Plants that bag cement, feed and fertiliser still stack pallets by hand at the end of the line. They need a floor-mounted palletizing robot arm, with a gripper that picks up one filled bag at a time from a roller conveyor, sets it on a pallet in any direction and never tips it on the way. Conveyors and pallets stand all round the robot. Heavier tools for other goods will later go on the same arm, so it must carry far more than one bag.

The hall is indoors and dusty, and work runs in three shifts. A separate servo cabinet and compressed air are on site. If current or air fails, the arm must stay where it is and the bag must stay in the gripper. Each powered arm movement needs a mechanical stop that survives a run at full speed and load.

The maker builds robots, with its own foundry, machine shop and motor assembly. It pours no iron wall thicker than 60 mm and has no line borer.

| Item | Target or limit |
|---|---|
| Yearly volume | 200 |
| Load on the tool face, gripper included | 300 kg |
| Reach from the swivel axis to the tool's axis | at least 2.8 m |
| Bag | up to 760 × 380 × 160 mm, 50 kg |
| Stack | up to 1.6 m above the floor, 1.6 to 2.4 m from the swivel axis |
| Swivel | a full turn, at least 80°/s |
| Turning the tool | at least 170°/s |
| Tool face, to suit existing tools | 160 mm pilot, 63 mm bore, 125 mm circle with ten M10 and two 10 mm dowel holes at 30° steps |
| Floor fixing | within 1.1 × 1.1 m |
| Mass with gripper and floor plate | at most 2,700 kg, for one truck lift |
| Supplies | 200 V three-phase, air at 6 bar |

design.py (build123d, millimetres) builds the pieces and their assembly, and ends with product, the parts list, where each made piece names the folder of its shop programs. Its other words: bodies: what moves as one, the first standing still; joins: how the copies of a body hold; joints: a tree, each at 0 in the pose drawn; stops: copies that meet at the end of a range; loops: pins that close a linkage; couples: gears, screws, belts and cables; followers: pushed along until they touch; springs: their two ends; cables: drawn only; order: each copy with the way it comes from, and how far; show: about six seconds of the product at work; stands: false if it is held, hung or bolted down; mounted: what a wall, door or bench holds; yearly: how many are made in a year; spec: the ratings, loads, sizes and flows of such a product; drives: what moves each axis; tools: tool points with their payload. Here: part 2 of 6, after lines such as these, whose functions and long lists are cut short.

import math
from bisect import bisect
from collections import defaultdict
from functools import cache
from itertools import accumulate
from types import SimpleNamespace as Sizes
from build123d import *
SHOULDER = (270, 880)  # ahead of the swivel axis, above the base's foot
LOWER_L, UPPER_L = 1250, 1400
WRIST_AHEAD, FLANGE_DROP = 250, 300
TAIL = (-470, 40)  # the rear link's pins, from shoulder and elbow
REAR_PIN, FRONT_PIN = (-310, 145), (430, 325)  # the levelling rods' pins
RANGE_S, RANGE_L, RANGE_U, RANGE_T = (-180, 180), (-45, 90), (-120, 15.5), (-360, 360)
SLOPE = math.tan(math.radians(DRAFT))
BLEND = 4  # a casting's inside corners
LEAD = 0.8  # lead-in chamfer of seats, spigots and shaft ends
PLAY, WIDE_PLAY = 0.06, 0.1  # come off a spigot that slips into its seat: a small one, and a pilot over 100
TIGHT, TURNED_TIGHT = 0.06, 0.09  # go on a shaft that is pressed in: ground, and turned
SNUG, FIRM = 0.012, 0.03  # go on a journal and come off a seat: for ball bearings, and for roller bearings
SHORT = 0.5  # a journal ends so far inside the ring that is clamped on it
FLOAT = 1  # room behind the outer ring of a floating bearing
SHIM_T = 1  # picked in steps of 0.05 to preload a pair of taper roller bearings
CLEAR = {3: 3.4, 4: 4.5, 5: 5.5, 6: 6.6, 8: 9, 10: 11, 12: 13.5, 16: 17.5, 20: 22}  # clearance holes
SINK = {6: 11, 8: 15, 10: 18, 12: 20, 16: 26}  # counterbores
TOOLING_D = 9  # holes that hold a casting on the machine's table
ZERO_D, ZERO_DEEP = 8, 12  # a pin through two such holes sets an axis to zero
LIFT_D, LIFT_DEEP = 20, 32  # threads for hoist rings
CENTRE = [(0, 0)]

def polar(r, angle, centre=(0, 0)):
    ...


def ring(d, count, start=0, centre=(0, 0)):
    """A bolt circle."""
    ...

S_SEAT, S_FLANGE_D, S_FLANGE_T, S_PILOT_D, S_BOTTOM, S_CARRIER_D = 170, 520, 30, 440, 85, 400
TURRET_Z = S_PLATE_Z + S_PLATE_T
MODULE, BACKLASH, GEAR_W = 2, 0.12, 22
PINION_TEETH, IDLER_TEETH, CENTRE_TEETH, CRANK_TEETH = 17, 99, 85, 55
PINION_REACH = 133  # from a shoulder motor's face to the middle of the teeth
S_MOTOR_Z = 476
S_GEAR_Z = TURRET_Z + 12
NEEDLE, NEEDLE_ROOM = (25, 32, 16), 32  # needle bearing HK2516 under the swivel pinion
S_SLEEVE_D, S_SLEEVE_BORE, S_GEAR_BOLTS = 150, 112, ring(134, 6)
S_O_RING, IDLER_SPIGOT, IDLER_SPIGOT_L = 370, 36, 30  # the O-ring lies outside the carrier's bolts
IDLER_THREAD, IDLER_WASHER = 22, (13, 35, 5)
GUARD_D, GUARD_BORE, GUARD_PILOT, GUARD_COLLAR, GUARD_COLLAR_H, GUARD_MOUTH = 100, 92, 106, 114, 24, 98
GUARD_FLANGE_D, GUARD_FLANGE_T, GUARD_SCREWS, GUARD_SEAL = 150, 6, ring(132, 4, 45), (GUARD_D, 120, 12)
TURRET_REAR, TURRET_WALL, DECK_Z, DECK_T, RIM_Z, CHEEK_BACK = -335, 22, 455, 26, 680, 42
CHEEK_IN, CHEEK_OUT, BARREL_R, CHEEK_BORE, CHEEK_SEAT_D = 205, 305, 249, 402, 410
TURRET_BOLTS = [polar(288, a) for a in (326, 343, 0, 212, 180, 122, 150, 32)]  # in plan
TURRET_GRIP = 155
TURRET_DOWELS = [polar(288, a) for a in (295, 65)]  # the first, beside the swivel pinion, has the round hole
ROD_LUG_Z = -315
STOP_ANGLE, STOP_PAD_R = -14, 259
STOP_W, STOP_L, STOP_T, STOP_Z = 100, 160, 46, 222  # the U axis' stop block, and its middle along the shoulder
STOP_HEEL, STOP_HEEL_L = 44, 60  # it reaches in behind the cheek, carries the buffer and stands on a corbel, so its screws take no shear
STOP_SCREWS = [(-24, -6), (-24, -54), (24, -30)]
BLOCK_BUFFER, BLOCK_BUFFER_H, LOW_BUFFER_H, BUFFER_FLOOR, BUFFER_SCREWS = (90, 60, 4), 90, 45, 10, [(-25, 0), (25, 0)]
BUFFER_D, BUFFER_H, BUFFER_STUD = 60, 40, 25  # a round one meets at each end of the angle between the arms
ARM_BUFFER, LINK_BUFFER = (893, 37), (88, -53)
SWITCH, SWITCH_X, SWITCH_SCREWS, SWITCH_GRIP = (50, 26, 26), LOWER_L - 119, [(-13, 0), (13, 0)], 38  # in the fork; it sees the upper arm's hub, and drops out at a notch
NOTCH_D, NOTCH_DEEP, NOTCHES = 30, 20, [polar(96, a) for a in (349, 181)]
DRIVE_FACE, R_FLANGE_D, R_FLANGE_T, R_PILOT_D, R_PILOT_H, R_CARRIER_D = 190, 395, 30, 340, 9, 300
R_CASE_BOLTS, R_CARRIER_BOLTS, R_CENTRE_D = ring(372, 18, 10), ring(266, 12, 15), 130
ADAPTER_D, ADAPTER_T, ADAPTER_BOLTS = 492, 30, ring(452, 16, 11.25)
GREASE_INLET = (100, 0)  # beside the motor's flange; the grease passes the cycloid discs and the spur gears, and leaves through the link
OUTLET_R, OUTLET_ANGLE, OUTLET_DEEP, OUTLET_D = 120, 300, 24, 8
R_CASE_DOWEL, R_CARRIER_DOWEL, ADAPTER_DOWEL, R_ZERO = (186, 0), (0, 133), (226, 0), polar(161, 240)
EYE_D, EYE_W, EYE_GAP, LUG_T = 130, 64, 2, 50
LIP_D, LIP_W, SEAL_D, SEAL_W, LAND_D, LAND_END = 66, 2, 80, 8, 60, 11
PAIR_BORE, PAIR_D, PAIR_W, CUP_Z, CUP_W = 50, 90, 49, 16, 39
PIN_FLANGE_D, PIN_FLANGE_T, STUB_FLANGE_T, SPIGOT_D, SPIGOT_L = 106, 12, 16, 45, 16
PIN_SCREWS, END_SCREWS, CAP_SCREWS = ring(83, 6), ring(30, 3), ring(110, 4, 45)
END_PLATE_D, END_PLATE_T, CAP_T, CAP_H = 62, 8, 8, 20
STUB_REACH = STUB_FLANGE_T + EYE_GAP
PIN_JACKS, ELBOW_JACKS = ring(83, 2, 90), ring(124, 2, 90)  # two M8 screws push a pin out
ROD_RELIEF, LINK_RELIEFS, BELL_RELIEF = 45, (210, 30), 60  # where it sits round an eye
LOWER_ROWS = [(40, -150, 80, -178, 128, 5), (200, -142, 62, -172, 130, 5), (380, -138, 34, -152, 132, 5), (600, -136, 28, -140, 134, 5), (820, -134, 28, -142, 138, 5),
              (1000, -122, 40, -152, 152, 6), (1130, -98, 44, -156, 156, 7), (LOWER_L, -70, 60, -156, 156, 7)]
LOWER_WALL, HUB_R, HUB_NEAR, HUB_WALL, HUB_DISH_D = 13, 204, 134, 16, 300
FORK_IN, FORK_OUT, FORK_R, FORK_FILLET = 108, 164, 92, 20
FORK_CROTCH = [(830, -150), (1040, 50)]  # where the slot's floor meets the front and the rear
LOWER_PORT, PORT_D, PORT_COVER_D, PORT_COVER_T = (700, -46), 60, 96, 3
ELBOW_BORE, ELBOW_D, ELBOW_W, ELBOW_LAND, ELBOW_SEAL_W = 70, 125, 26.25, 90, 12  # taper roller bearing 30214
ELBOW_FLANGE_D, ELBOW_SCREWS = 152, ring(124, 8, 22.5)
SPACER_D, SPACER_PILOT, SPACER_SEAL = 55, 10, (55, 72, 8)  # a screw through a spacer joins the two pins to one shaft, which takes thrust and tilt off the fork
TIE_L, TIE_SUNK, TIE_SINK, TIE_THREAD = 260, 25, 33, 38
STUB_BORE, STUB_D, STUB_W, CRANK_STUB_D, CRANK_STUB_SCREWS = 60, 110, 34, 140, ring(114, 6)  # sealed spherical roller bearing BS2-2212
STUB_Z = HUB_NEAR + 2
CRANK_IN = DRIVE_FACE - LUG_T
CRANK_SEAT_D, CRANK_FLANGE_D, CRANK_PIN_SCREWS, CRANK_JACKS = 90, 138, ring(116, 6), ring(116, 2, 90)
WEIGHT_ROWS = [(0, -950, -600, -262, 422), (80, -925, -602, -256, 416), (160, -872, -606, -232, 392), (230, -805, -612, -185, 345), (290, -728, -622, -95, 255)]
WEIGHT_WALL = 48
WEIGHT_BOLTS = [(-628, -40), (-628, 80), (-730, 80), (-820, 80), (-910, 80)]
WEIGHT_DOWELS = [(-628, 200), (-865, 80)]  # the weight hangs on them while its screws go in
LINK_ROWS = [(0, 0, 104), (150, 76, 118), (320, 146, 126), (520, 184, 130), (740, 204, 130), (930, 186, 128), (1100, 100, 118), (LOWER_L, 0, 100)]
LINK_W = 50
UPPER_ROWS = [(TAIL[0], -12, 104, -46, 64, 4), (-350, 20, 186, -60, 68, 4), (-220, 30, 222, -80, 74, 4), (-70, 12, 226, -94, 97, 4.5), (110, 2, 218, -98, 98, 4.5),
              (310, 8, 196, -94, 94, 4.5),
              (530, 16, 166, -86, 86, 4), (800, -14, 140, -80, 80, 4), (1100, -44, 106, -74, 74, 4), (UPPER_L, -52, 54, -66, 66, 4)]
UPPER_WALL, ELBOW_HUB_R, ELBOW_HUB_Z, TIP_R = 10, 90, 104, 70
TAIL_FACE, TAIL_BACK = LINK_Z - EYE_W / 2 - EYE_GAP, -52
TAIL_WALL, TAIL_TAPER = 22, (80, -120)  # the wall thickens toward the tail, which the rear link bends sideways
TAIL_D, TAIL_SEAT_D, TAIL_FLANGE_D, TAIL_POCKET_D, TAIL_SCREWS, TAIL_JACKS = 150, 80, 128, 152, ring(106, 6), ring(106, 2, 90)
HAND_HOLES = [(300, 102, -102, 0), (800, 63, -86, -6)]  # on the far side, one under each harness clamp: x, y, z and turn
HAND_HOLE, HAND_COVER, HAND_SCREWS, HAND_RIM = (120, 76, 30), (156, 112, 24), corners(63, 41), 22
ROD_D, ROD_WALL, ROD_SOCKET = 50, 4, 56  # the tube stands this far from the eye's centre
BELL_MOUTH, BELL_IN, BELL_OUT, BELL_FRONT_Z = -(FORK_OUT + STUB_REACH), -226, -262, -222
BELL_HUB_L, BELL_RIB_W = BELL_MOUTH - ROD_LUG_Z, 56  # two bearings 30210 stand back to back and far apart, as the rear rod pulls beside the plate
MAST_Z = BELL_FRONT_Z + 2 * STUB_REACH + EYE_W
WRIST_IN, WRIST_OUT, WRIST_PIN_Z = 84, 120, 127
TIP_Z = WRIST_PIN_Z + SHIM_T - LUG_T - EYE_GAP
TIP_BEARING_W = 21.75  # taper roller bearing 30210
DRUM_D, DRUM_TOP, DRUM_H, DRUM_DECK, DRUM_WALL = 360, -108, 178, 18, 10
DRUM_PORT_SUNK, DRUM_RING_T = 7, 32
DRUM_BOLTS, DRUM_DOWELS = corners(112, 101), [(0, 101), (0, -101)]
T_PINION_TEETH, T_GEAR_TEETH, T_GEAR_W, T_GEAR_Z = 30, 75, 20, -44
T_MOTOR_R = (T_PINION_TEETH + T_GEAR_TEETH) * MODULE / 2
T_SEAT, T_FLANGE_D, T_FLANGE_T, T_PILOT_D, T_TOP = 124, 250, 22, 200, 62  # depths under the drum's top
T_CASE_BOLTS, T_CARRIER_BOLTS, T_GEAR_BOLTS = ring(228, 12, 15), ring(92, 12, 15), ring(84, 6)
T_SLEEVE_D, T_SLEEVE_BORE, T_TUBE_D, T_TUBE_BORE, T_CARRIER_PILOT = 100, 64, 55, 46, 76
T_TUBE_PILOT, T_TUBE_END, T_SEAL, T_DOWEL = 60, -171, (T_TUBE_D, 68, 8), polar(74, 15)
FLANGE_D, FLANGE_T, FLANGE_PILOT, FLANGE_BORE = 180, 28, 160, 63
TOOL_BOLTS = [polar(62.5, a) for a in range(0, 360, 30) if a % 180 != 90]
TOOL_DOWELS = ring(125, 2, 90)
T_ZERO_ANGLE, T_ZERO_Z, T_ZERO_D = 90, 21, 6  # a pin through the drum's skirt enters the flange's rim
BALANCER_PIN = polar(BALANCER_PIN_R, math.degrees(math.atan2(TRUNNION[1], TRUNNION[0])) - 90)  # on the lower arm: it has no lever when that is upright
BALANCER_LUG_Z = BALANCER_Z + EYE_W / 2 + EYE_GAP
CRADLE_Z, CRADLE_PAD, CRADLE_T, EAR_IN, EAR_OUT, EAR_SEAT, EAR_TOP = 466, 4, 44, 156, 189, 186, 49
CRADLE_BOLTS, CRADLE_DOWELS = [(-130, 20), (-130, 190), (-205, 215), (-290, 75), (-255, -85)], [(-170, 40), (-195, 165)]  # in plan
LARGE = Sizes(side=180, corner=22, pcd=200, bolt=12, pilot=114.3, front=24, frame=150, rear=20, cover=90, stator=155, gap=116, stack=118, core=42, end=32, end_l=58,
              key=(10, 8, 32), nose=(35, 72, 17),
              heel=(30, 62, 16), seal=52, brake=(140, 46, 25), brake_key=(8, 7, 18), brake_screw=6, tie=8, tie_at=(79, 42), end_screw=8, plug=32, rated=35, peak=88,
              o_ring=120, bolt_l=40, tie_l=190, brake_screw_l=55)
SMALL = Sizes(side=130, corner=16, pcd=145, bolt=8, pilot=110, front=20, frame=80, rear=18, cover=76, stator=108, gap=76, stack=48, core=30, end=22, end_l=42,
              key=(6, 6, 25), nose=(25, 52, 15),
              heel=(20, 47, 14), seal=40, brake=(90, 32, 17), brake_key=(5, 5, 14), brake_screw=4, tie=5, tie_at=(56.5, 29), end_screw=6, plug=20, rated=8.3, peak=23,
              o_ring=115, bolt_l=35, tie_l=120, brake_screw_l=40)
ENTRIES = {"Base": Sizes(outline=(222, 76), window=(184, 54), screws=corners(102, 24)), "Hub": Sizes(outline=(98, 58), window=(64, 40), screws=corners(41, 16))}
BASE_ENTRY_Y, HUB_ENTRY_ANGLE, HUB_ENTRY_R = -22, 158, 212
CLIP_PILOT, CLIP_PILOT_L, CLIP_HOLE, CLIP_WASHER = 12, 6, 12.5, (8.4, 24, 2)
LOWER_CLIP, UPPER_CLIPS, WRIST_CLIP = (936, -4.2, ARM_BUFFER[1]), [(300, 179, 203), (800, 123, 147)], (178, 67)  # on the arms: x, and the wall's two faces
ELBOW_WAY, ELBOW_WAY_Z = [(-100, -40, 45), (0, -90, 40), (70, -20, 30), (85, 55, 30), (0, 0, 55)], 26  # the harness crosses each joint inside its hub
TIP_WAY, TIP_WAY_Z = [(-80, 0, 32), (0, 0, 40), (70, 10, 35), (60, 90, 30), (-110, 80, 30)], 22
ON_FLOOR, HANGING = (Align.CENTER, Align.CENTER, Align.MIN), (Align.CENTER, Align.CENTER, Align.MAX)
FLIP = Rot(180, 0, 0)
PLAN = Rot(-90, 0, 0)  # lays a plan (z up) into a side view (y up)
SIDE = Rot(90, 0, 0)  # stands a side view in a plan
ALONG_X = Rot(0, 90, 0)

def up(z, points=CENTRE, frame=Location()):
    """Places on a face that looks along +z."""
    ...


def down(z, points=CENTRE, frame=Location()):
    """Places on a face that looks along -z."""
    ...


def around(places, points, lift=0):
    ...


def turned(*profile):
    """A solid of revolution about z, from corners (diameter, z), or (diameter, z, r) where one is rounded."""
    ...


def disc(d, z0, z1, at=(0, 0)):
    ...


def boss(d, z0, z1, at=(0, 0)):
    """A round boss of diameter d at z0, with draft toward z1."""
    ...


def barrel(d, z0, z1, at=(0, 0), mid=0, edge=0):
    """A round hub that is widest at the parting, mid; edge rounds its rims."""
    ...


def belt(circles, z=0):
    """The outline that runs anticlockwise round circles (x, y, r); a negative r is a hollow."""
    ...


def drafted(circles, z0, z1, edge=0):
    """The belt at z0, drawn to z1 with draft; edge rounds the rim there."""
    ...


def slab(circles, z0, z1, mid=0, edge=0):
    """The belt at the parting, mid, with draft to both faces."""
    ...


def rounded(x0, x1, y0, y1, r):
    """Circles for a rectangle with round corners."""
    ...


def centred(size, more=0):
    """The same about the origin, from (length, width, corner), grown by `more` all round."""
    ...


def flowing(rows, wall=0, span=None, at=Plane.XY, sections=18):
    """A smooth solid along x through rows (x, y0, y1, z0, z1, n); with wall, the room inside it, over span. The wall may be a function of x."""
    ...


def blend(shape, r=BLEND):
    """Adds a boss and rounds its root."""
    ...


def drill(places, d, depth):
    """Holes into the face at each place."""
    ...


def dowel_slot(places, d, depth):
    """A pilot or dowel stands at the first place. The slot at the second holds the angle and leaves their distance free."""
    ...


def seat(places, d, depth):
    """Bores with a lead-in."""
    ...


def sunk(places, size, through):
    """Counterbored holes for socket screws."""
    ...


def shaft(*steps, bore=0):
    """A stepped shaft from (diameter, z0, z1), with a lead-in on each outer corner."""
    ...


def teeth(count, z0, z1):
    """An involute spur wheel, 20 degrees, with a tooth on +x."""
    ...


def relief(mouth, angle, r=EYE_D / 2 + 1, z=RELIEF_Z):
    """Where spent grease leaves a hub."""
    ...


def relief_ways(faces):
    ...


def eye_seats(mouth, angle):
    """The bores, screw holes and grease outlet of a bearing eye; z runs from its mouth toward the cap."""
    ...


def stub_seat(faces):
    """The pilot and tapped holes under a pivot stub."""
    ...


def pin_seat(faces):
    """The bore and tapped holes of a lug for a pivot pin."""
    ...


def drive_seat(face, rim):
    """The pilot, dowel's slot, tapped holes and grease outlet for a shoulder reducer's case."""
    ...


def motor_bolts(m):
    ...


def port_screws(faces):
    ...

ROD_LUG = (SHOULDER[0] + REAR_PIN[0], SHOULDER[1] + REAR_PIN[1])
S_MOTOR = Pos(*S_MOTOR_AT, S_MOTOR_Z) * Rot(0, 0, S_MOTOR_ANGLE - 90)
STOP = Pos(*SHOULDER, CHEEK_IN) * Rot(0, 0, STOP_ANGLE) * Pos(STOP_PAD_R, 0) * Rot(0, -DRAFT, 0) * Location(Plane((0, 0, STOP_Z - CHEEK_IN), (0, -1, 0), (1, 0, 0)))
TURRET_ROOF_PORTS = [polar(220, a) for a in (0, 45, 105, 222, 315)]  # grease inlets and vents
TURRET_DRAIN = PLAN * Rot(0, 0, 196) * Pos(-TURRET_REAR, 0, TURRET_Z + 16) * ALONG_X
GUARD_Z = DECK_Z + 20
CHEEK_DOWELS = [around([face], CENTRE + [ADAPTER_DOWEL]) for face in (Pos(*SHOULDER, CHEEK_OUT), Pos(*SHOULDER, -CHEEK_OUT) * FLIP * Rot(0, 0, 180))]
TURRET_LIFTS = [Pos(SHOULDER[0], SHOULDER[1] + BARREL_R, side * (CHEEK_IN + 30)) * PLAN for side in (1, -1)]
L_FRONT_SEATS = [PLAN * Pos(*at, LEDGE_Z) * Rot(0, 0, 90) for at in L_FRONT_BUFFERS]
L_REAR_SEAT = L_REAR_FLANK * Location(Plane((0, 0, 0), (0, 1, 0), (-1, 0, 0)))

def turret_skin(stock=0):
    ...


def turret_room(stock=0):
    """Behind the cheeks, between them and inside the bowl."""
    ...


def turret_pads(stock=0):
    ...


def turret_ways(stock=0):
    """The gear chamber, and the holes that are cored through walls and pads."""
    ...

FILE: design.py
@cache
def make_turret():
    with BuildPart() as turret:
        add(turret_skin())
        add(turret_room(), mode=Mode.SUBTRACT)
        add(turret_pads())
        add(turret_ways(), mode=Mode.SUBTRACT)
        faces = up(CHEEK_OUT, [SHOULDER]) + down(-CHEEK_OUT, [SHOULDER])
        drill(around(faces, CENTRE, 20), ADAPTER_D + 8, 20)
        seat(faces, CHEEK_SEAT_D, 10)
        drill(around(faces, ADAPTER_BOLTS), 12, 26)
        for pair in CHEEK_DOWELS:
            dowel_slot(pair, 12, 20)
        drill(TURRET_LIFTS, LIFT_D, LIFT_DEEP)
        stub_seat(down(ROD_LUG_Z, [ROD_LUG]))
        seat([PLAN * S_MOTOR], LARGE.pilot, 50)
        drill(around([PLAN * S_MOTOR], motor_bolts(LARGE)), 12, 24)
        drill(up(GUARD_Z, frame=PLAN), GUARD_COLLAR + 1, GUARD_COLLAR_H)
        drill(up(GUARD_Z - GUARD_COLLAR_H, frame=PLAN), GUARD_PILOT, DECK_T)
        drill(up(GUARD_Z, GUARD_SCREWS, PLAN), 6, 14)
        drill(up(CRADLE_Z, CRADLE_BOLTS, PLAN), 16, 26)
        drill(up(CRADLE_Z, CRADLE_DOWELS, PLAN), 12, 16)
        drill(up(CRADLE_Z, TURRET_BOLTS, PLAN), CLEAR[16], CRADLE_Z - TURRET_Z)
        drill(up(CRADLE_Z, TURRET_BOLTS, PLAN), SINK[16], CRADLE_Z - TURRET_Z - TURRET_GRIP)
        drill(down(TURRET_Z, TURRET_DOWELS[:1], PLAN), 12, 16)
        dowel_slot(down(TURRET_Z, TURRET_DOWELS, PLAN), 12, 16)
        drill(up(CRADLE_Z, TURRET_ROOF_PORTS, PLAN), 10, 50)
        drill([TURRET_DRAIN], 10, 30)
        drill(around([*L_FRONT_SEATS, L_REAR_SEAT], BUFFER_SCREWS), 10, 18)
        drill(around([STOP], STOP_SCREWS), 16, 28)
    return turret.part


ADAPTER_BORE, ADAPTER_MID = 68, 14
ADAPTER_TOOLING, ADAPTER_RING, ADAPTER_HUB, ADAPTER_RIM = ring(344, 4, 0), 382, 304, 400


def adapter_skin(stock=0):
    """z = 0 lies on the cheek; a spigot enters its seat, a second one the reducer's carrier."""
    top = ADAPTER_T + stock
    rim = [(ADAPTER_D - 2 * abs(z - ADAPTER_MID) * SLOPE, z) for z in (-stock, ADAPTER_MID, top)]
    inner = [(ADAPTER_BORE, -8 - stock), (R_CENTRE_D + 2 * stock - WIDE_PLAY, -8 - stock), (R_CENTRE_D + 2.4 * stock - WIDE_PLAY, -stock)]
    outer = [(R_CARRIER_D + 6 - stock, -stock), (R_CARRIER_D + 12, 6, BLEND), (368, 6, BLEND), (ADAPTER_RING + stock, -8 - stock),
             (CHEEK_SEAT_D + 2 * stock - WIDE_PLAY, -8 - stock), (CHEEK_SEAT_D + 2.4 * stock - WIDE_PLAY, -stock)]
    return turned((ADAPTER_BORE - 1, ADAPTER_MID), *inner, *outer, *rim, (ADAPTER_RIM + stock, top), (ADAPTER_RIM - 8, ADAPTER_T - 8, BLEND),
                  (ADAPTER_HUB + 8, ADAPTER_T - 8, BLEND), (ADAPTER_HUB - stock, top), (ADAPTER_BORE + 2, top))


@cache
def make_adapter():
    with BuildPart() as adapter:
        add(adapter_skin())
        seat(up(ADAPTER_T), LARGE.pilot, 6)
        sunk(up(ADAPTER_T, ADAPTER_BOLTS), 12, ADAPTER_T)
        sunk(up(ADAPTER_T, R_CARRIER_BOLTS), 16, ADAPTER_T)
        drill(up(ADAPTER_T, motor_bolts(LARGE)), 12, 20)
        drill(up(ADAPTER_T, ADAPTER_TOOLING), TOOLING_D, ADAPTER_T)
        drill(up(ADAPTER_T, [GREASE_INLET]), 10, ADAPTER_T)
        drill(up(ADAPTER_T, [ADAPTER_DOWEL]), 12, ADAPTER_T)
        dowel_slot(up(ADAPTER_T, CENTRE + [R_CARRIER_DOWEL]), 12, ADAPTER_T)
        drill(up(ADAPTER_T, [R_ZERO]), ZERO_D, ADAPTER_T)
    return adapter.part


# ---------------------------------------------------------------- arms and links

ELBOW = (LOWER_L, 0)
LOWER_TOOLING = [(300, -80), (300, -15), (560, -80), (560, -15), (810, -15)]
LOWER_PORT_Z = 128  # sunk, so that the crank passes the cover
LOWER_DRIVE, LOWER_RIM = Pos(0, 0, -DRIVE_FACE) * FLIP * Rot(0, 0, -90), HUB_R + 1
HUB_ENTRY = Rot(0, 0, HUB_ENTRY_ANGLE) * Pos(HUB_ENTRY_R, 0) * Location(Plane.YZ)
ARM_BUFFER_SEAT, SWITCH_SEAT = Pos(*ARM_BUFFER) * PLAN, Pos(SWITCH_X, 0, -FORK_IN)


def clip_seat(x, inner, outer):
    """Where a harness clamp hangs from an arm's wall; z looks into the arm."""
    return Location(Plane((x, inner, 0), (1, 0, 0), (0, inner - outer, 0)))


def hub_pad():
    """It bears the harness' entry frame; what stands beyond its face is a core print."""
    length, width = ENTRIES["Hub"].outline
    return Rot(0, 0, HUB_ENTRY_ANGLE) * slab(rounded(HUB_R - 20, HUB_ENTRY_R + 40, -length / 2 - 3, length / 2 + 3, 6), -width / 2 - 3, width / 2 + 3)


def buffer_pad(at, behind, ahead, foot, half):
    """Under a round buffer, from the height `foot`; it reaches so far past the buffer along x."""
    return slab(rounded(at[0] - BUFFER_D / 2 - behind, at[0] + BUFFER_D / 2 + ahead, *sorted((foot, at[1])), 4), -half, half)


def lower_arm_skin(stock=0):
    with BuildPart() as skin:
        add(flowing(LOWER_ROWS))
        blend(barrel(2 * HUB_R + 10, -DRIVE_FACE - stock, HUB_NEAR), 3 * BLEND)
        add(barrel(2 * FORK_R, -FORK_OUT - stock, FORK_OUT + stock, ELBOW))
        add(buffer_pad(ARM_BUFFER, 4, 31, 16, BUFFER_D / 2 + 2))
        add(hub_pad())
    return skin.part


def hub_dish():
    """Inside the reducer's bolts the hub's far wall is no thicker than its rim; a pad stays over the grease outlet"""
    floor, mouth = -R_PILOT_H - HUB_WALL, -40
    dish = turned((0, floor), (HUB_DISH_D - 60, floor), (HUB_DISH_D, mouth), (0, mouth))
    pad = drafted([(*polar(r, OUTLET_ANGLE), 2 * OUTLET_D) for r in (OUTLET_R, HUB_R)], floor + 1, mouth - 1)
    return LOWER_DRIVE * (dish - pad)


def lower_arm_room(stock=0):
    (x0, y0), (x1, y1) = FORK_CROTCH
    with BuildPart() as room:
        add(flowing(LOWER_ROWS, LOWER_WALL, (90, 1100)))
        add(disc(PORT_COVER_D + 16, LOWER_PORT_Z - 20, 200, LOWER_PORT), mode=Mode.SUBTRACT)
        with Locations((1150, 0, 0)):
            Box(440, 400, 400, rotation=(0, 0, -46), mode=Mode.SUBTRACT)
        add(barrel(2 * (HUB_R - HUB_WALL), -DRIVE_FACE + 38, HUB_NEAR - 42, edge=14))
        add(hub_dish())
        add(slab([(x0 - 10, y0 - 50, 30), (LOWER_L + 130, -190, 30), (LOWER_L + 130, 130, 30), (x1 + 100, y1 + 60, 30)], -FORK_IN, FORK_IN, edge=FORK_FILLET))
        add(slab([(780, -40, 36), (1040, -40, 36)], -60, 60))  # the harness leaves here
        add(hub_pad().split(Plane(HUB_ENTRY)))
        with BuildSketch(HUB_ENTRY):
            RectangleRounded(*ENTRIES["Hub"].window, 7)
        extrude(amount=-40)
        add([boss(PORT_D + 3, 90, LOWER_PORT_Z + 30, LOWER_PORT), boss(74, 80, HUB_NEAR + 30)])
        add([boss(ELBOW_LAND - 6, side * 100, side * (FORK_OUT + 30), ELBOW) for side in (1, -1)])
    return room.part


def balancer_lug(stock=0):
    outline = [(*BALANCER_PIN, 62), (*polar(178, 126), 20), (*polar(178, 66), 20)]
    face = BALANCER_LUG_Z + LUG_T
    return drafted(outline, face - 4, BALANCER_LUG_Z).fuse(boss(PIN_FLANGE_D + 6, face - 8, face + stock, BALANCER_PIN)).cut(disc(2 * HUB_R - 14, -200, 0))


@cache
def make_lower_arm():
    with BuildPart() as arm:
        add(lower_arm_skin())
        add(lower_arm_room(), mode=Mode.SUBTRACT)
        add(balancer_lug())
        drive_seat(LOWER_DRIVE, LOWER_RIM)
        seat(up(HUB_NEAR), CRANK_STUB_D, STUB_FLANGE_T)
        drill(up(HUB_NEAR - STUB_FLANGE_T, CRANK_STUB_SCREWS), 10, 26)
        faces = up(FORK_OUT, [ELBOW]) + down(-FORK_OUT, [ELBOW])
        seat(faces, ELBOW_LAND, FORK_OUT - FORK_IN)  # bored from each side on the same tooling holes, as the shop has no line borer
        drill(around(faces, ELBOW_SCREWS), 10, 24)
        pin_seat(up(BALANCER_LUG_Z + LUG_T, [BALANCER_PIN]))
        drill(up(LOWER_PORT_Z + 12, [LOWER_PORT]), PORT_COVER_D + 4, 12)
        drill(port_screws(up(LOWER_PORT_Z, [LOWER_PORT])), 6, 12)
        drill([ARM_BUFFER_SEAT], 10, BUFFER_STUD + 3)
        drill(around([SWITCH_SEAT * FLIP], SWITCH_SCREWS, FORK_OUT - FORK_IN), CLEAR[6], FORK_OUT - FORK_IN)
        drill(around([SWITCH_SEAT * FLIP], SWITCH_SCREWS, FORK_OUT - FORK_IN), SINK[6], FORK_OUT - FORK_IN - SWITCH_GRIP)
        drill(around([HUB_ENTRY], ENTRIES["Hub"].screws), 5, 12)
        drill([clip_seat(*LOWER_CLIP)], CLIP_HOLE, 50)
        drill(up(200, LOWER_TOOLING), TOOLING_D, 400)
    return arm.part


CRANK_DRIVE, CRANK_RIM = Pos(0, 0, DRIVE_FACE), 208
DOG_ANGLE, DOG_FACE = STOP_ANGLE - RANGE_U[0] + 1, BLOCK_BUFFER_H + 2  # the dog's face meets the stop block's buffer squarely
CRANK_DOG = [(*polar(DOG_FACE + r, DOG_ANGLE + 90, polar(out, DOG_ANGLE)), r) for out, r in ((224, -22), (296, 20))]
CRANK_TOOLING = [(-262, 60), (-262, -50), (-335, 60), (-335, -25), (-680, 35), (-680, 125)]
CRANK_MID = CRANK_IN + LUG_T / 2


def crank_skin(stock=0):
    outline = [(0, 0, CRANK_RIM), *CRANK_DOG, (-412, 432, -262), (*WEIGHT_DOWELS[0], 32), (*WEIGHT_BOLTS[4], 34), (*WEIGHT_BOLTS[0], 32),
               (-440, -560, -490)]
    with BuildPart() as skin:
        add(slab(outline, CRANK_IN, DRIVE_FACE + stock, CRANK_MID))
        for outline in ([(-250, 62, 26), (-350, 70, 26), (-350, -26, 26), (-250, -52, 26)], [(-680, 125, 24), (-680, 35, 24)]):  # pockets on both faces
            add([drafted(outline, z, CRANK_MID + side * 11, 6) for side, z in ((1, DRIVE_FACE + 5), (-1, CRANK_IN - 5))], mode=Mode.SUBTRACT)
    return skin.part


@cache
def make_crank():
    with BuildPart() as crank:
        add(crank_skin())
        drive_seat(CRANK_DRIVE, CRANK_RIM)
        seat(down(CRANK_IN), STUB_D, STUB_Z + STUB_W + FLOAT - CRANK_IN)
        seat(up(DRIVE_FACE, [TAIL]), CRANK_SEAT_D, LUG_T)
        drill(around(up(DRIVE_FACE, [TAIL]), CRANK_PIN_SCREWS), 10, 26)
        sunk(down(CRANK_IN, WEIGHT_BOLTS), 16, LUG_T)
        drill(up(DRIVE_FACE, WEIGHT_DOWELS), 12, 25)
        drill(up(DRIVE_FACE, CRANK_TOOLING), TOOLING_D, LUG_T)
    return crank.part


WEIGHT_TOOLING = [(-700, -20), (-700, 180), (-760, -20), (-760, 180)]
WEIGHT_LIFT = Pos(-755, 418, 90) * PLAN


def weight_loft(wall=0, below=0):
    rows = [(z - below * (z == 0), x0, x1, (y0 - y1) / 2, (y1 - y0) / 2, 3.6) for z, x0, x1, y0, y1 in WEIGHT_ROWS]
    middle = (WEIGHT_ROWS[0][3] + WEIGHT_ROWS[0][4]) / 2
    return flowing(rows, wall, (-10, 236) if wall else None, Plane((0, middle, 0), (0, 0, 1), (0, 1, 0)))


def weight_room():
    with BuildPart() as room:
        add(weight_loft(WEIGHT_WALL, 5))
        with Locations((-800, WEIGHT_BOLTS[-1][1], 150)):
            Box(400, 44, 400, mode=Mode.SUBTRACT)  # the rib that takes the bolts
    return room.part


@cache
def make_counterweight():
    """Open toward the crank: the shop pours no iron wall over 60"""
    with BuildPart() as weight:
        add(weight_loft())
        add(weight_room(), mode=Mode.SUBTRACT)
        drill(down(0, WEIGHT_BOLTS), 16, 34)
        drill(down(0, WEIGHT_DOWELS[:1]), 12, 27)
        dowel_slot(down(0, WEIGHT_DOWELS), 12, 27)
        drill([WEIGHT_LIFT], LIFT_D, LIFT_DEEP)
        drill(up(400, WEIGHT_TOOLING), TOOLING_D, 400)
    return weight.part


LINK_EYES = [Pos(0, 0, EYE_W / 2) * FLIP, Pos(LOWER_L, 0, -EYE_W / 2)]  # the mouths face crank and tail
LINK_TOOLING = [(x, bow) for x, bow, _ in LINK_ROWS[1:-1]]
LINK_BUFFER_SEAT = Pos(*LINK_BUFFER) * SIDE


def link_rows():
    return [(x, bow - depth / 2, bow + depth / 2, -LINK_W / 2, LINK_W / 2, 3.2) for x, bow, depth in LINK_ROWS]


def rear_link_skin(stock=0):
    with BuildPart() as skin:
        add(flowing(link_rows()))
        add([barrel(EYE_D + 2, -EYE_W / 2 - stock, EYE_W / 2 + stock, (x, 0)) for x in (0, LOWER_L)])
        add(buffer_pad(LINK_BUFFER, 30, 2, 44, LINK_W / 2 - 7))
    return skin.part


@cache
def make_rear_link():
    with BuildPart() as link:
        add(rear_link_skin())
        for mouth, angle in zip(LINK_EYES, LINK_RELIEFS):
            eye_seats(mouth, angle)
        drill([LINK_BUFFER_SEAT], 10, BUFFER_STUD + 3)
        drill(up(EYE_W / 2, LINK_TOOLING), TOOLING_D, EYE_W)
    return link.part


TIP = (UPPER_L, 0)
ELBOW_FLOOR, TIP_FLOOR = ELBOW_WAY_Z + 16, TIP_WAY_Z + 10  # of the grease room behind each bearing
HUB_NIPPLES = [Pos(x, 0, side * (floor + 6)) * Rot(0, 0, angle) * Pos(r, 0) * ALONG_X for side in (1, -1)
               for x, floor, angle, r in ((0, ELBOW_FLOOR, 235, ELBOW_HUB_R + 2), (UPPER_L, TIP_FLOOR, -20, TIP_R + 1))]
HUB_RELIEFS = [relief(Pos(x, 0), angle, r, side * z) for side in (1, -1)
               for x, z, angle, r in ((0, ELBOW_HUB_Z - 16, 290, ELBOW_HUB_R + 1), (UPPER_L, TIP_Z - 12, 250, TIP_R + 1))]
UPPER_TOOLING = [(-90, 150), (90, 150), (450, 95), (960, 48), (1180, 25)]
HAND_FACES = [Pos(x, y, z) * Rot(0, 0, turn) * FLIP for x, y, z, turn in HAND_HOLES]


def upper_wall(x):
    start, end = TAIL_TAPER
    return UPPER_WALL + (TAIL_WALL - UPPER_WALL) * min(max((x - start) / (end - start), 0), 1)

def upper_arm_skin(stock=0):
    with BuildPart() as skin:
        add(flowing(UPPER_ROWS))
        add(barrel(2 * ELBOW_HUB_R + 6, -ELBOW_HUB_Z - stock, ELBOW_HUB_Z + stock))
        add(barrel(2 * TIP_R + 4, -TIP_Z - stock, TIP_Z + stock, TIP))
        add([barrel(TAIL_D, TAIL_BACK - stock, TAIL_FACE + stock, TAIL), slab([(*TAIL, TAIL_D / 2 + 1), (-330, 100, 62)], TAIL_BACK + 4, TAIL_FACE - 6, edge=10)])
        add([slab(rounded(x - 14, x + 14, inner, outer, 4), -14, 14) for x, inner, outer in UPPER_CLIPS])
        for face in HAND_FACES:
            blend(face * drafted(centred(HAND_COVER, 3), -50, stock))
    return skin.part


def upper_arm_room(stock=0):
    with BuildPart() as room:
        add(flowing(UPPER_ROWS, upper_wall, (TAIL[0] + 30, UPPER_L - 60), sections=36))
        add([disc(2 * ELBOW_HUB_R - 6, -120, 120), disc(2 * TIP_R - 4, -120, 120, TIP), disc(TAIL_D - 18, -120, 120, TAIL)], mode=Mode.SUBTRACT)
        add([face * drafted(centred(HAND_COVER, 2), -HAND_RIM, 10) for face in HAND_FACES], mode=Mode.SUBTRACT)
        add([slab(rounded(x - 14, x + 14, inner, outer + 10, 4), -14, 14) for x, inner, outer in UPPER_CLIPS], mode=Mode.SUBTRACT)
        add([slab(ELBOW_WAY, -ELBOW_WAY_Z, ELBOW_WAY_Z), Pos(*TIP) * slab(TIP_WAY, -TIP_WAY_Z, TIP_WAY_Z)])
        for side in (1, -1):
            add([boss(ELBOW_D - 12, side * ELBOW_FLOOR, side * (ELBOW_HUB_Z + 30)), boss(PAIR_D - 8, side * TIP_FLOOR, side * (TIP_Z + 30), TIP)])
        add([face * drafted(centred(HAND_HOLE, 1), -40, 30) for face in HAND_FACES])
        add(barrel(TAIL_SEAT_D - 6, TAIL_BACK - 30, TAIL_FACE + 30, TAIL))
    return room.part


@cache
def make_upper_arm():
    floors = up(ELBOW_FLOOR) + down(-ELBOW_FLOOR)
    with BuildPart() as arm:
        add(upper_arm_skin())
        add(upper_arm_room(), mode=Mode.SUBTRACT)
        seat(up(ELBOW_HUB_Z) + down(-ELBOW_HUB_Z), ELBOW_D - FIRM, ELBOW_SEAL_W + 2 + ELBOW_W)
        drill(down(-ELBOW_HUB_Z, NOTCHES), NOTCH_D, NOTCH_DEEP)
        drill(floors, SPACER_D + 2, ELBOW_FLOOR)
        seat(floors, *SPACER_SEAL[1:])
        seat(up(TIP_Z, [TIP]) + down(-TIP_Z, [TIP]), PAIR_D - FIRM, LAND_END + TIP_BEARING_W)
        drill(down(TAIL_BACK - 20, [TAIL]), TAIL_POCKET_D, 20)
        seat(down(TAIL_BACK, [TAIL]), TAIL_SEAT_D, TAIL_FACE - TAIL_BACK)
        drill(around(down(TAIL_BACK, [TAIL]), TAIL_SCREWS), 10, 26)
        drill([clip_seat(*clip) for clip in UPPER_CLIPS], CLIP_HOLE, 30)
        drill(around(HAND_FACES, HAND_SCREWS), 6, 12)
        drill(up(120, UPPER_TOOLING), TOOLING_D, 240)
        drill(HUB_NIPPLES, 6, 8)
        drill(HUB_NIPPLES, 5, 40)
        relief_ways(HUB_RELIEFS)
    return arm.part


@cache
def make_hand_cover():
    with BuildPart() as cover:
        with BuildSketch():
            RectangleRounded(*HAND_COVER)
        extrude(amount=PORT_COVER_T)
        drill(up(PORT_COVER_T, HAND_SCREWS), CLEAR[6], PORT_COVER_T)
    return cover.part


BELL_EYE = Pos(0, 0, BELL_MOUTH) * FLIP
BELL_MID = (BELL_IN + BELL_OUT) / 2
BELL_TOOLING = [(-200, 40), (-170, 190), (70, 110), (290, 280), (60, 245)]


def bell_crank_room():
    """Lightens the rear boss, and hollows the hub."""
    return [Pos(*REAR_PIN) * turned((0, ROD_LUG_Z + 32), (63, ROD_LUG_Z + 32, BLEND), (66, BELL_MID), (63, BELL_IN + 30), (0, BELL_IN + 30)),
            barrel(PAIR_D - 8, ROD_LUG_Z - 30, BELL_MOUTH + 30, mid=BELL_MID)]


def bell_crank_skin(stock=0):
    with BuildPart() as skin:
        add(slab([(0, 0, 86), (380, -30, -256), (*FRONT_PIN, 58), (*REAR_PIN, 60)], BELL_OUT, BELL_IN, BELL_MID, 7))
        add([drafted([(0, 140, 26), (130, 205, 16), (-90, 155, 16)], z, BELL_MID) for z in (BELL_IN + 5, BELL_OUT - 5)], mode=Mode.SUBTRACT)
        blend(boss(EYE_D + 4, BELL_IN - 8, BELL_MOUTH + stock), 2 * BLEND)
        add(boss(PIN_FLANGE_D + 2, BELL_IN - 8, BELL_FRONT_Z + stock, FRONT_PIN))
        add([boss(EYE_D + 4, BELL_OUT + 8, ROD_LUG_Z - stock), boss(PIN_FLANGE_D + 6, BELL_OUT + 8, ROD_LUG_Z - stock, REAR_PIN)])
        add(drafted([(0, 0, BELL_RIB_W / 2), (*REAR_PIN, BELL_RIB_W / 2)], BELL_OUT + 8, ROD_LUG_Z + 6, 5))
    return skin.part


@cache
def make_bell_crank():
    with BuildPart() as crank:
        add(bell_crank_skin())
        add(bell_crank_room(), mode=Mode.SUBTRACT)
        seat(up(BELL_MOUTH) + down(ROD_LUG_Z), PAIR_D - FIRM, LAND_END + TIP_BEARING_W)
        drill(down(ROD_LUG_Z, CAP_SCREWS), 8, 16)
        relief_ways([relief(BELL_EYE, BELL_RELIEF)])
        stub_seat(up(BELL_FRONT_Z, [FRONT_PIN]) + down(ROD_LUG_Z, [REAR_PIN]))
        drill(up(BELL_IN, BELL_TOOLING), TOOLING_D, 40)
    return crank.part


@cache
def make_rod_eye():
    """The tube lies along +x."""
    with BuildPart() as eye:
        add(shaft((EYE_D, 0, EYE_W)))
        eye_seats(Location(), ROD_RELIEF)
        drill([Pos(EYE_D / 2, 0, EYE_W / 2) * Rot(0, 90, 0)], ROD_D + 0.2, EYE_D / 2 - ROD_SOCKET)
    return eye.part


@cache
def make_rod_tube(centres):
    with BuildPart() as tube:
        with BuildSketch(Plane.YZ.offset(ROD_SOCKET)):
            Circle(ROD_D / 2)
            Circle(ROD_D / 2 - ROD_WALL, mode=Mode.SUBTRACT)
        extrude(amount=centres - 2 * ROD_SOCKET)
    return tube.part


# ---------------------------------------------------------------- wrist

DRUM = Pos(WRIST_AHEAD, DRUM_TOP) * PLAN  # the drum's top, z up
FORK_TOOLING = [(110, 10), (150, -60), (250, 60), (290, -50)]


def wrist_fork_skin(stock=0):
    """Two cheeks; the far one rises to the mast."""
    foot = [(135, DRUM_TOP - 12, 20), (375, DRUM_TOP - 12, 20)]
    near = [(0, 0, 74), *foot, (376, -72, 18), (372, 6, -56), (272, 96, 44), (215, 128, 30)]
    far = [(0, 0, 74), *foot, (600, -60, -190), (440, 130, 30), (*FRONT_PIN, 62)]
    with BuildPart() as skin:
        add([drafted(near, WRIST_IN, WRIST_OUT, 12), drafted(far, -WRIST_IN, -WRIST_OUT + 2, 12)])
        add([boss(PIN_FLANGE_D + 14, side * (WRIST_OUT - 16), side * (WRIST_PIN_Z + stock)) for side in (1, -1)])
        add(boss(PIN_FLANGE_D + 2, -WRIST_OUT + 16, MAST_Z - stock, FRONT_PIN))
    return skin.part


def wrist_fork_web():
    """The wall between the cheeks, behind the harness."""
    with BuildPart() as web:
        extrude(belt([(118, DRUM_TOP + 20, 12), (200, DRUM_TOP + 18, 10), (214, -20, 8), (200, -20, 8), (176, -66, -10)], -WRIST_IN), 2 * WRIST_IN, dir=(0, 0, 1))
    return web.part


@cache
def make_wrist_fork():
    with BuildPart() as fork:
        add([wrist_fork_skin(), wrist_fork_web()])
        split(bisect_by=Plane((0, DRUM_TOP, 0), z_dir=(0, 1, 0)))
        pin_seat(up(WRIST_PIN_Z) + down(-WRIST_PIN_Z))
        stub_seat(down(MAST_Z, [FRONT_PIN]))
        drill(down(0, DRUM_BOLTS, DRUM), 16, 38)
        drill(down(0, DRUM_DOWELS, DRUM), 10, 14)
        drill(up(-WRIST_IN, [WRIST_CLIP]), CLIP_HOLE, WRIST_OUT - WRIST_IN)
        drill(up(WRIST_PIN_Z, FORK_TOOLING), TOOLING_D, 2 * WRIST_PIN_Z)
    return fork.part


T_MOTOR = Pos(T_MOTOR_R, 0) * Rot(0, 0, 90)
DRUM_PORTS = [polar(146, a) for a in (70, 110, 180, 250, 290)]  # grease ports
DRUM_GRIP = T_SEAT - 8


def t_zero(r, tool_face=0):
    return Rot(0, 0, T_ZERO_ANGLE) * Pos(r, 0, tool_face + T_ZERO_Z) * ALONG_X


def drum_skin(stock=0):
    with BuildPart() as skin:
        add(boss(DRUM_D, -DRUM_H, stock))
        add([boss(22, 5, -DRUM_PORT_SUNK, at) for at in DRUM_PORTS], mode=Mode.SUBTRACT)
    return skin.part


def drum_room(stock=0):
    inside = DRUM_D - 2 * DRUM_WALL - 10
    with BuildPart() as room:
        add(turned((0, -DRUM_H - 40), (DRUM_D + 30, -DRUM_H - 40), (DRUM_D + 33, -DRUM_H), (inside + 8, -DRUM_H), (inside + 6, -T_SEAT - 3, BLEND),
                   (inside - 8, -T_SEAT + 4, BLEND), (T_FLANGE_D + 20, -T_SEAT + 4, BLEND), (T_FLANGE_D + 8 - 3 * stock, -T_SEAT - stock),
                   (T_PILOT_D - 2 * stock, -T_SEAT - stock),
                   (T_PILOT_D - 2 * stock, DRUM_RING_T - T_SEAT), (inside, DRUM_RING_T - T_SEAT, 2 * BLEND), (inside - 4, -DRUM_DECK, 2), (0, -DRUM_DECK)))
        add([drafted([(x, y, 19), (1.1 * x, 1.1 * y, 22)], -T_SEAT + 10, -4) for x, y in DRUM_BOLTS], mode=Mode.SUBTRACT)
        add([boss(SMALL.pilot - 4, -DRUM_DECK - 5, 30, (T_MOTOR_R, 0)), boss(T_TUBE_PILOT - 5, -DRUM_DECK - 5, 30)])
    return room.part


@cache
def make_wrist_drum():
    with BuildPart() as drum:
        add(drum_skin())
        add(drum_room(), mode=Mode.SUBTRACT)
        seat(down(-T_SEAT), T_PILOT_D, DRUM_RING_T)
        drill(down(-T_SEAT, T_CASE_BOLTS), 10, 21)
        seat([T_MOTOR], SMALL.pilot, DRUM_DECK)
        drill(around([T_MOTOR], motor_bolts(SMALL)), 8, DRUM_DECK)
        seat(up(0), T_TUBE_PILOT, DRUM_DECK)
        drill(up(0, DRUM_BOLTS), CLEAR[16], T_SEAT)
        drill(down(-T_SEAT, DRUM_BOLTS), SINK[16], T_SEAT - DRUM_GRIP)
        drill(up(0, DRUM_DOWELS[:1]), 10, 11)
        dowel_slot(up(0, DRUM_DOWELS), 10, 11)
        drill(up(0, DRUM_PORTS), 10, T_SEAT)
        drill([t_zero(DRUM_D / 2, -FLANGE_DROP - DRUM_TOP)], T_ZERO_D, 2 * DRUM_WALL)
    return drum.part


@cache
def make_tool_flange():
    """The maker's own flange: ten M10 and two dowels on a 125 circle, 160 pilot, 63 bore. z = 0 is the tool face."""
    with BuildPart() as flange:
        add(shaft((FLANGE_PILOT, 0, 8), (FLANGE_D, 8, FLANGE_T), bore=T_TUBE_D + 3))
        seat(down(0), FLANGE_BORE, 18)
        seat(up(FLANGE_T), T_CARRIER_PILOT, 6)
        drill(down(0, TOOL_BOLTS), 10, 16)
        drill(down(0, TOOL_DOWELS), 10, 10)
        sunk(down(0, T_CARRIER_BOLTS), 10, FLANGE_T)
        drill(up(FLANGE_T, [T_DOWEL]), 10, 10)
        drill([t_zero(FLANGE_D / 2)], T_ZERO_D, 10)
    return flange.part


@cache
def make_wrist_tube():
    """Its end is hardened and ground for the seal that closes the gear chamber."""
    return shaft((T_TUBE_D, T_TUBE_END, T_TUBE_END + 42), (T_TUBE_D + 1.5, T_TUBE_END + 42, -DRUM_DECK), (T_TUBE_PILOT + TURNED_TIGHT, -DRUM_DECK, 0),
                 (T_TUBE_PILOT + 8, 0, 4), bore=T_TUBE_BORE)


# ---------------------------------------------------------------- pins, stubs and caps; z = 0 is the eye's mouth

JOURNAL_END = LAND_END + PAIR_W
PIN_BACK = -EYE_GAP - LUG_T
ELBOW_BACK, ELBOW_SHOULDER = ELBOW_HUB_Z - FORK_OUT, ELBOW_SEAL_W + 2
ELBOW_FACE, ELBOW_END = ELBOW_BACK - STUB_FLANGE_T, ELBOW_SHOULDER + ELBOW_W
SPACER_END = ELBOW_HUB_Z - ELBOW_END + SPACER_PILOT
PIVOT_JOURNAL, PIVOT_LAND = PAIR_BORE + FIRM, LAND_D - PLAY
BELL_JOURNAL, BELL_JOURNAL_END = PAIR_BORE - 0.02, BELL_HUB_L - LAND_END
WRIST_JOURNAL = BELL_JOURNAL  # it slips into its ring, which no anvil can back, and is bonded there


def elbow_steps(shim=0):
    return [(ELBOW_FLANGE_D, ELBOW_FACE - shim, ELBOW_BACK - shim), (ELBOW_LAND - PLAY, ELBOW_BACK - shim, ELBOW_SHOULDER),
            (ELBOW_BORE + FIRM, ELBOW_SHOULDER, ELBOW_END)]


@cache
def make_pivot_pin():
    with BuildPart() as pin:
        add(shaft((PIN_FLANGE_D, PIN_BACK - PIN_FLANGE_T, PIN_BACK), (PIVOT_LAND, PIN_BACK, LAND_END), (PIVOT_JOURNAL, LAND_END, JOURNAL_END - SHORT)))
        drill(down(PIN_BACK - PIN_FLANGE_T, PIN_SCREWS), CLEAR[10], PIN_FLANGE_T)
        drill(down(PIN_BACK - PIN_FLANGE_T, PIN_JACKS), 8, PIN_FLANGE_T)
        drill(up(JOURNAL_END - SHORT, END_SCREWS), 8, 16)
    return pin.part


@cache
def make_wrist_pin():
    with BuildPart() as pin:
        add(shaft((PIN_FLANGE_D, PIN_BACK - PIN_FLANGE_T, PIN_BACK), (PIVOT_LAND, PIN_BACK, LAND_END), (WRIST_JOURNAL, LAND_END, LAND_END + TIP_BEARING_W)))
        drill(down(PIN_BACK - PIN_FLANGE_T, PIN_SCREWS), CLEAR[10], PIN_FLANGE_T)
        drill(down(PIN_BACK - PIN_FLANGE_T, PIN_JACKS), 8, PIN_FLANGE_T)
    return pin.part


TAIL_PIN_BACK, TAIL_PIN_SEAT = TAIL_BACK - TAIL_FACE - EYE_GAP, TAIL_SEAT_D + FIRM
CRANK_PIN_SEAT = CRANK_SEAT_D + TURNED_TIGHT


def through_pin(flange, seat_d, back, screws, jacks):
    """A flanged pin that is pressed right through its link."""
    add(shaft((flange, back - PIN_FLANGE_T, back), (seat_d, back, -EYE_GAP), (PIVOT_LAND, -EYE_GAP, LAND_END), (PIVOT_JOURNAL, LAND_END, JOURNAL_END - SHORT)))
    drill(down(back - PIN_FLANGE_T, screws), CLEAR[10], PIN_FLANGE_T)
    drill(down(back - PIN_FLANGE_T, jacks), 8, PIN_FLANGE_T)
    drill(up(JOURNAL_END - SHORT, END_SCREWS), 8, 16)


@cache
def make_tail_pin():
    """The rear link's 46 kN puts about 25 MPa on the tail's bore."""
    with BuildPart() as pin:
        through_pin(TAIL_FLANGE_D, TAIL_PIN_SEAT, TAIL_PIN_BACK, TAIL_SCREWS, TAIL_JACKS)
    return pin.part


@cache
def make_crank_pin():
    """The crank's bore takes the rear link's force, and bore and flange share its moment."""
    with BuildPart() as pin:
        through_pin(CRANK_FLANGE_D, CRANK_PIN_SEAT, PIN_BACK, CRANK_PIN_SCREWS, CRANK_JACKS)
    return pin.part


@cache
def make_pivot_stub():
    with BuildPart() as stub:
        add(shaft((SPIGOT_D - PLAY, -STUB_REACH - SPIGOT_L, -STUB_REACH), (PIN_FLANGE_D, -STUB_REACH, -EYE_GAP), (PIVOT_LAND, -EYE_GAP, LAND_END),
                  (PIVOT_JOURNAL, LAND_END, JOURNAL_END - SHORT)))
        sunk(up(-EYE_GAP, PIN_SCREWS), 10, STUB_FLANGE_T)
        drill(up(JOURNAL_END - SHORT, END_SCREWS), 8, 16)
    return stub.part


@cache
def make_elbow_pin():
    face = down(ELBOW_FACE - SHIM_T)
    with BuildPart() as pin:
        add(shaft(*elbow_steps(SHIM_T), bore=CLEAR[20]))
        seat(up(ELBOW_END), SPACER_D, SPACER_PILOT)
        seat(face, TIE_SINK, TIE_SUNK)
        sunk(around(face, ELBOW_SCREWS), 10, STUB_FLANGE_T)
        drill(around(face, ELBOW_JACKS), 8, STUB_FLANGE_T)
        drill(port_screws(face), 6, 12)
    return pin.part


ELBOW_MOUTH = ELBOW_FACE - EYE_GAP
ELBOW_TIP = ELBOW_MOUTH - BELL_JOURNAL_END + SHORT


def elbow_shaft_blank():
    return shaft((PIVOT_JOURNAL, ELBOW_TIP, ELBOW_MOUTH - LAND_END), (PIVOT_LAND, ELBOW_MOUTH - LAND_END, ELBOW_FACE), *elbow_steps())


@cache
def make_elbow_shaft():
    """The far elbow pin, which runs on to carry the bell crank."""
    with BuildPart() as pin:
        add(elbow_shaft_blank())
        add(Pos(0, 0, ELBOW_TIP) * make_ring(BELL_JOURNAL, LAND_D, BELL_JOURNAL_END - LAND_END - TIP_BEARING_W), mode=Mode.SUBTRACT)  # the outer bearing slips on
        seat(up(ELBOW_END), SPACER_D, SPACER_PILOT)
        drill(up(ELBOW_END - SPACER_PILOT), 20, TIE_THREAD)
        sunk(down(ELBOW_FACE, ELBOW_SCREWS), 10, STUB_FLANGE_T)
        drill(down(ELBOW_FACE, ELBOW_JACKS), 8, STUB_FLANGE_T)
        drill(down(ELBOW_TIP, END_SCREWS), 8, 16)
    return pin.part


@cache
def make_elbow_spacer():
    """Its length is picked to preload the bearings; the shim then fills what is left under the near pin's flange."""
    return shaft((SPACER_D - FIRM, -SPACER_END, SPACER_END), bore=CLEAR[20])


@cache
def make_bell_spacer():
    """Between the inner rings; its length is picked to preload them."""
    return shaft((LAND_D - 2, LAND_END + TIP_BEARING_B, BELL_JOURNAL_END - TIP_BEARING_B), bore=PAIR_BORE + 0.2)


@cache
def make_crank_stub():
    """z = 0 is the lower arm's near face."""
    land = STUB_Z - HUB_NEAR
    with BuildPart() as stub:
        add(shaft((CRANK_STUB_D - WIDE_PLAY, -STUB_FLANGE_T, 0), (STUB_BORE + 12, 0, land), (STUB_BORE + FIRM, land, land + STUB_W)))
        sunk(up(0, CRANK_STUB_SCREWS), 10, STUB_FLANGE_T)
    return stub.part


SHIM_GAP = 9  # between the halves, for the screws that push the pin out
SHIMS = {"Elbow": (ELBOW_FLANGE_D, ELBOW_LAND, ELBOW_SCREWS), "Wrist": (PIN_FLANGE_D, LAND_D, PIN_SCREWS)}


@cache
def make_shim(pivot):
    """Two halves slide in from the side under a pin's flange, so the pin stays in its bearing while the preload is set."""
    d, land, screws = SHIMS[pivot]
    with BuildPart() as shim:
        Cylinder(d / 2, SHIM_T, align=ON_FLOOR)
        drill(up(SHIM_T), land + 1, SHIM_T)
        drill(up(SHIM_T, screws), CLEAR[10], SHIM_T)
        split(bisect_by=Plane.YZ.offset(SHIM_GAP / 2))
    return shim.part


@cache
def make_end_plate():
    with BuildPart() as plate:
        Cylinder(END_PLATE_D / 2, END_PLATE_T, align=ON_FLOOR)
        drill(up(END_PLATE_T, END_SCREWS), CLEAR[8], END_PLATE_T)
    return plate.part


@cache
def make_pivot_cap():
    """z = 0 lies on the eye; the spigot clamps the bearing's cup."""
    spigot = CUP_Z + CUP_W - EYE_W
    with BuildPart() as cap:
        add(shaft((PAIR_D - FIRM - WIDE_PLAY, spigot, 0), (EYE_D - 2, 0, CAP_T), (PAIR_D + 2, CAP_T, CAP_H)))
        drill(down(spigot), PAIR_D - 12, CAP_H - spigot - 7)
        drill(up(CAP_T, CAP_SCREWS), CLEAR[8], CAP_T)
        drill(up(CAP_H), 6, 7)
    return cap.part


@cache
def make_port_cover():
    with BuildPart() as cover:
        Cylinder(PORT_COVER_D / 2, PORT_COVER_T, align=ON_FLOOR)
        drill(port_screws(up(PORT_COVER_T)), CLEAR[6], PORT_COVER_T)
    return cover.part


STOP_SEAT = Pos(0, (STOP_L - STOP_HEEL_L) / 2, (STOP_T - STOP_HEEL) / 2) * Rot(0, -90, 0)


@cache
def make_stop_block():
    """The buffer stands in its notch."""
    x, y, step = STOP_W / 2, STOP_L / 2, STOP_L / 2 - STOP_HEEL_L
    outline = [(12 - x, 12 - y, 12), (x - 12, 12 - y, 12), (x - 4, y - 4, 4), (4, y - 4, 4), (-10, step, -10), (6 - x, step - 16, 6)]
    with BuildPart() as block:
        extrude(belt(outline, -STOP_HEEL), STOP_HEEL + STOP_T, dir=(0, 0, 1))
        with Locations((0, -STOP_HEEL_L, 0)):
            Box(STOP_W, STOP_L, STOP_HEEL, align=HANGING, mode=Mode.SUBTRACT)
        sunk(up(STOP_T, STOP_SCREWS), 16, STOP_T)
        drill(around([STOP_SEAT], BUFFER_SCREWS), 10, 18)
    return block.part


# ---------------------------------------------------------------- gears and the swivel's cable way

SOCKET_MOUTH = -6  # where a motor's shaft steps down to its end
PINION_TOP, PINION_END = -PINION_REACH + GEAR_W / 2 + 1, -PINION_REACH - GEAR_W / 2 - 1
NECK = (27, -90)  # the hob runs out here
T_PINION_END = T_GEAR_Z - 9
S_PINION_FOOT, S_PINION_END, S_PINION_BORE = S_GEAR_Z - S_MOTOR_Z - 1, TURRET_Z - S_MOTOR_Z - NEEDLE[2] - 1, 13
S_PINION_TOP, S_JOURNAL = S_PINION_FOOT + GEAR_W + 2, NEEDLE[0] - 0.01
S_NECK = (NECK[0], S_PINION_TOP + 30)
PINIONS = {"S": ("Swivel pinion", S_PINION_END, 160), "L": ("Pinion", PINION_END, 100), "U": ("Pinion", PINION_END, 100),
           "T": ("Wrist pinion", T_PINION_END, 25)}  # piece, its end, and the length of its screw
IDLER_BEARING, IDLER_HUB_D = (30, 62, 23.8), 84  # double-row ball bearing 3206


def keyway_reach(d, key):
    return d / 2 + key[1] * 0.4 + 0.2


def keyway_length(m):
    """The broach's chips fall past its end."""
    return m.key[2] + 8


def pinion_body(m, *outside, bore=0):
    """Bored for the motor's shaft, against whose end a screw draws it."""
    with BuildPart() as blank:
        bore = bore or CLEAR[m.end_screw]
        add(turned((bore, outside[0][1]), *outside, (bore, SOCKET_MOUTH)))
        seat(up(SOCKET_MOUTH), m.end, m.end_l + SOCKET_MOUTH)
    return blank.part


def pinion_blank():
    tip, (neck, z) = (PINION_TEETH + 2) * MODULE, NECK
    return pinion_body(LARGE, (tip, PINION_END), (tip, PINION_TOP), (neck, PINION_TOP), (neck, z), (tip, z), (tip, z + 2), (50, z + 12), (50, SOCKET_MOUTH))


def swivel_pinion_blank():
    """It meshes on one side only, so its tip runs in a needle bearing."""
    tip, (neck, z) = (PINION_TEETH + 2) * MODULE, S_NECK
    return pinion_body(LARGE, (S_JOURNAL - 2 * LEAD, S_PINION_END), (S_JOURNAL, S_PINION_END + LEAD), (S_JOURNAL, S_PINION_FOOT), (tip, S_PINION_FOOT), (tip, S_PINION_TOP),
                       (neck, S_PINION_TOP), (neck, z), (tip, z), (tip, NECK[1] + 2), (50, NECK[1] + 12), (50, SOCKET_MOUTH), bore=S_PINION_BORE)


def wrist_pinion_blank():
    tip, z0, z1 = (T_PINION_TEETH + 2) * MODULE, T_GEAR_Z - 1, T_GEAR_Z + T_GEAR_W + 1
    return pinion_body(SMALL, (36, T_PINION_END), (36, z0), (tip, z0), (tip, z1), (40, z1), (40, SOCKET_MOUTH))


def cut_teeth_and_keyway(m, count, z0, z1):
    """The keyway is DIN 6885."""
    add(disc((count + 4) * MODULE, z0, z1) - teeth(count, z0, z1), mode=Mode.SUBTRACT)
    add(Pos(0, -m.key[0] / 2, SOCKET_MOUTH - keyway_length(m)) * Solid.make_box(keyway_reach(m.end, m.key), m.key[0], keyway_length(m)), mode=Mode.SUBTRACT)


@cache
def make_pinion():
    with BuildPart() as pinion:
        add(pinion_blank())
        cut_teeth_and_keyway(LARGE, PINION_TEETH, PINION_END, PINION_TOP)
    return pinion.part


@cache
def make_swivel_pinion():
    with BuildPart() as pinion:
        add(swivel_pinion_blank())
        cut_teeth_and_keyway(LARGE, PINION_TEETH, S_PINION_FOOT, S_PINION_TOP)
    return pinion.part


@cache
def make_wrist_pinion():
    with BuildPart() as pinion:
        add(wrist_pinion_blank())
        cut_teeth_and_keyway(SMALL, T_PINION_TEETH, T_GEAR_Z - 1, T_GEAR_Z + T_GEAR_W + 1)
    return pinion.part


@cache
def make_centre_gear():
    with BuildPart() as gear:
        add(teeth(CENTRE_TEETH, 0, GEAR_W))
        seat(down(0), S_SLEEVE_BORE + 8, GEAR_W)
        drill(up(GEAR_W, S_GEAR_BOLTS), CLEAR[8], GEAR_W)
    return gear.part


@cache
def make_wrist_gear():
    with BuildPart() as gear:
        add(teeth(T_GEAR_TEETH, 0, T_GEAR_W))
        seat(down(0), T_SLEEVE_BORE + 4, T_GEAR_W)
        sunk(up(T_GEAR_W, T_GEAR_BOLTS), 6, T_GEAR_W)
    return gear.part


@cache
def make_idler():
    with BuildPart() as gear:
        add([teeth(IDLER_TEETH, 0, GEAR_W), disc(IDLER_HUB_D, GEAR_W, GEAR_W + 6)])
        seat(down(0), IDLER_BEARING[1] - SNUG, IDLER_BEARING[2])
        drill(down(0), IDLER_BEARING[1] - 10, GEAR_W + 6)
    return gear.part


@cache
def make_idler_pin():
    """Pressed into the swivel plate, whose bore takes both tooth forces, 9.3 kN at the peak. The screw only holds the bearing down."""
    top = S_GEAR_Z - TURRET_Z
    end = top + IDLER_BEARING[2] - SHORT
    with BuildPart() as pin:
        add(shaft((IDLER_SPIGOT + TIGHT, -IDLER_SPIGOT_L, 0), (48, 0, top - 4), (38, top - 4, top), (IDLER_BEARING[0] + SNUG, top, end)))
        drill(up(end), 12, IDLER_THREAD)
    return pin.part


GUARD_END, GUARD_LAND = S_BOTTOM - 12 - GUARD_Z, S_BOTTOM + 25 - GUARD_Z
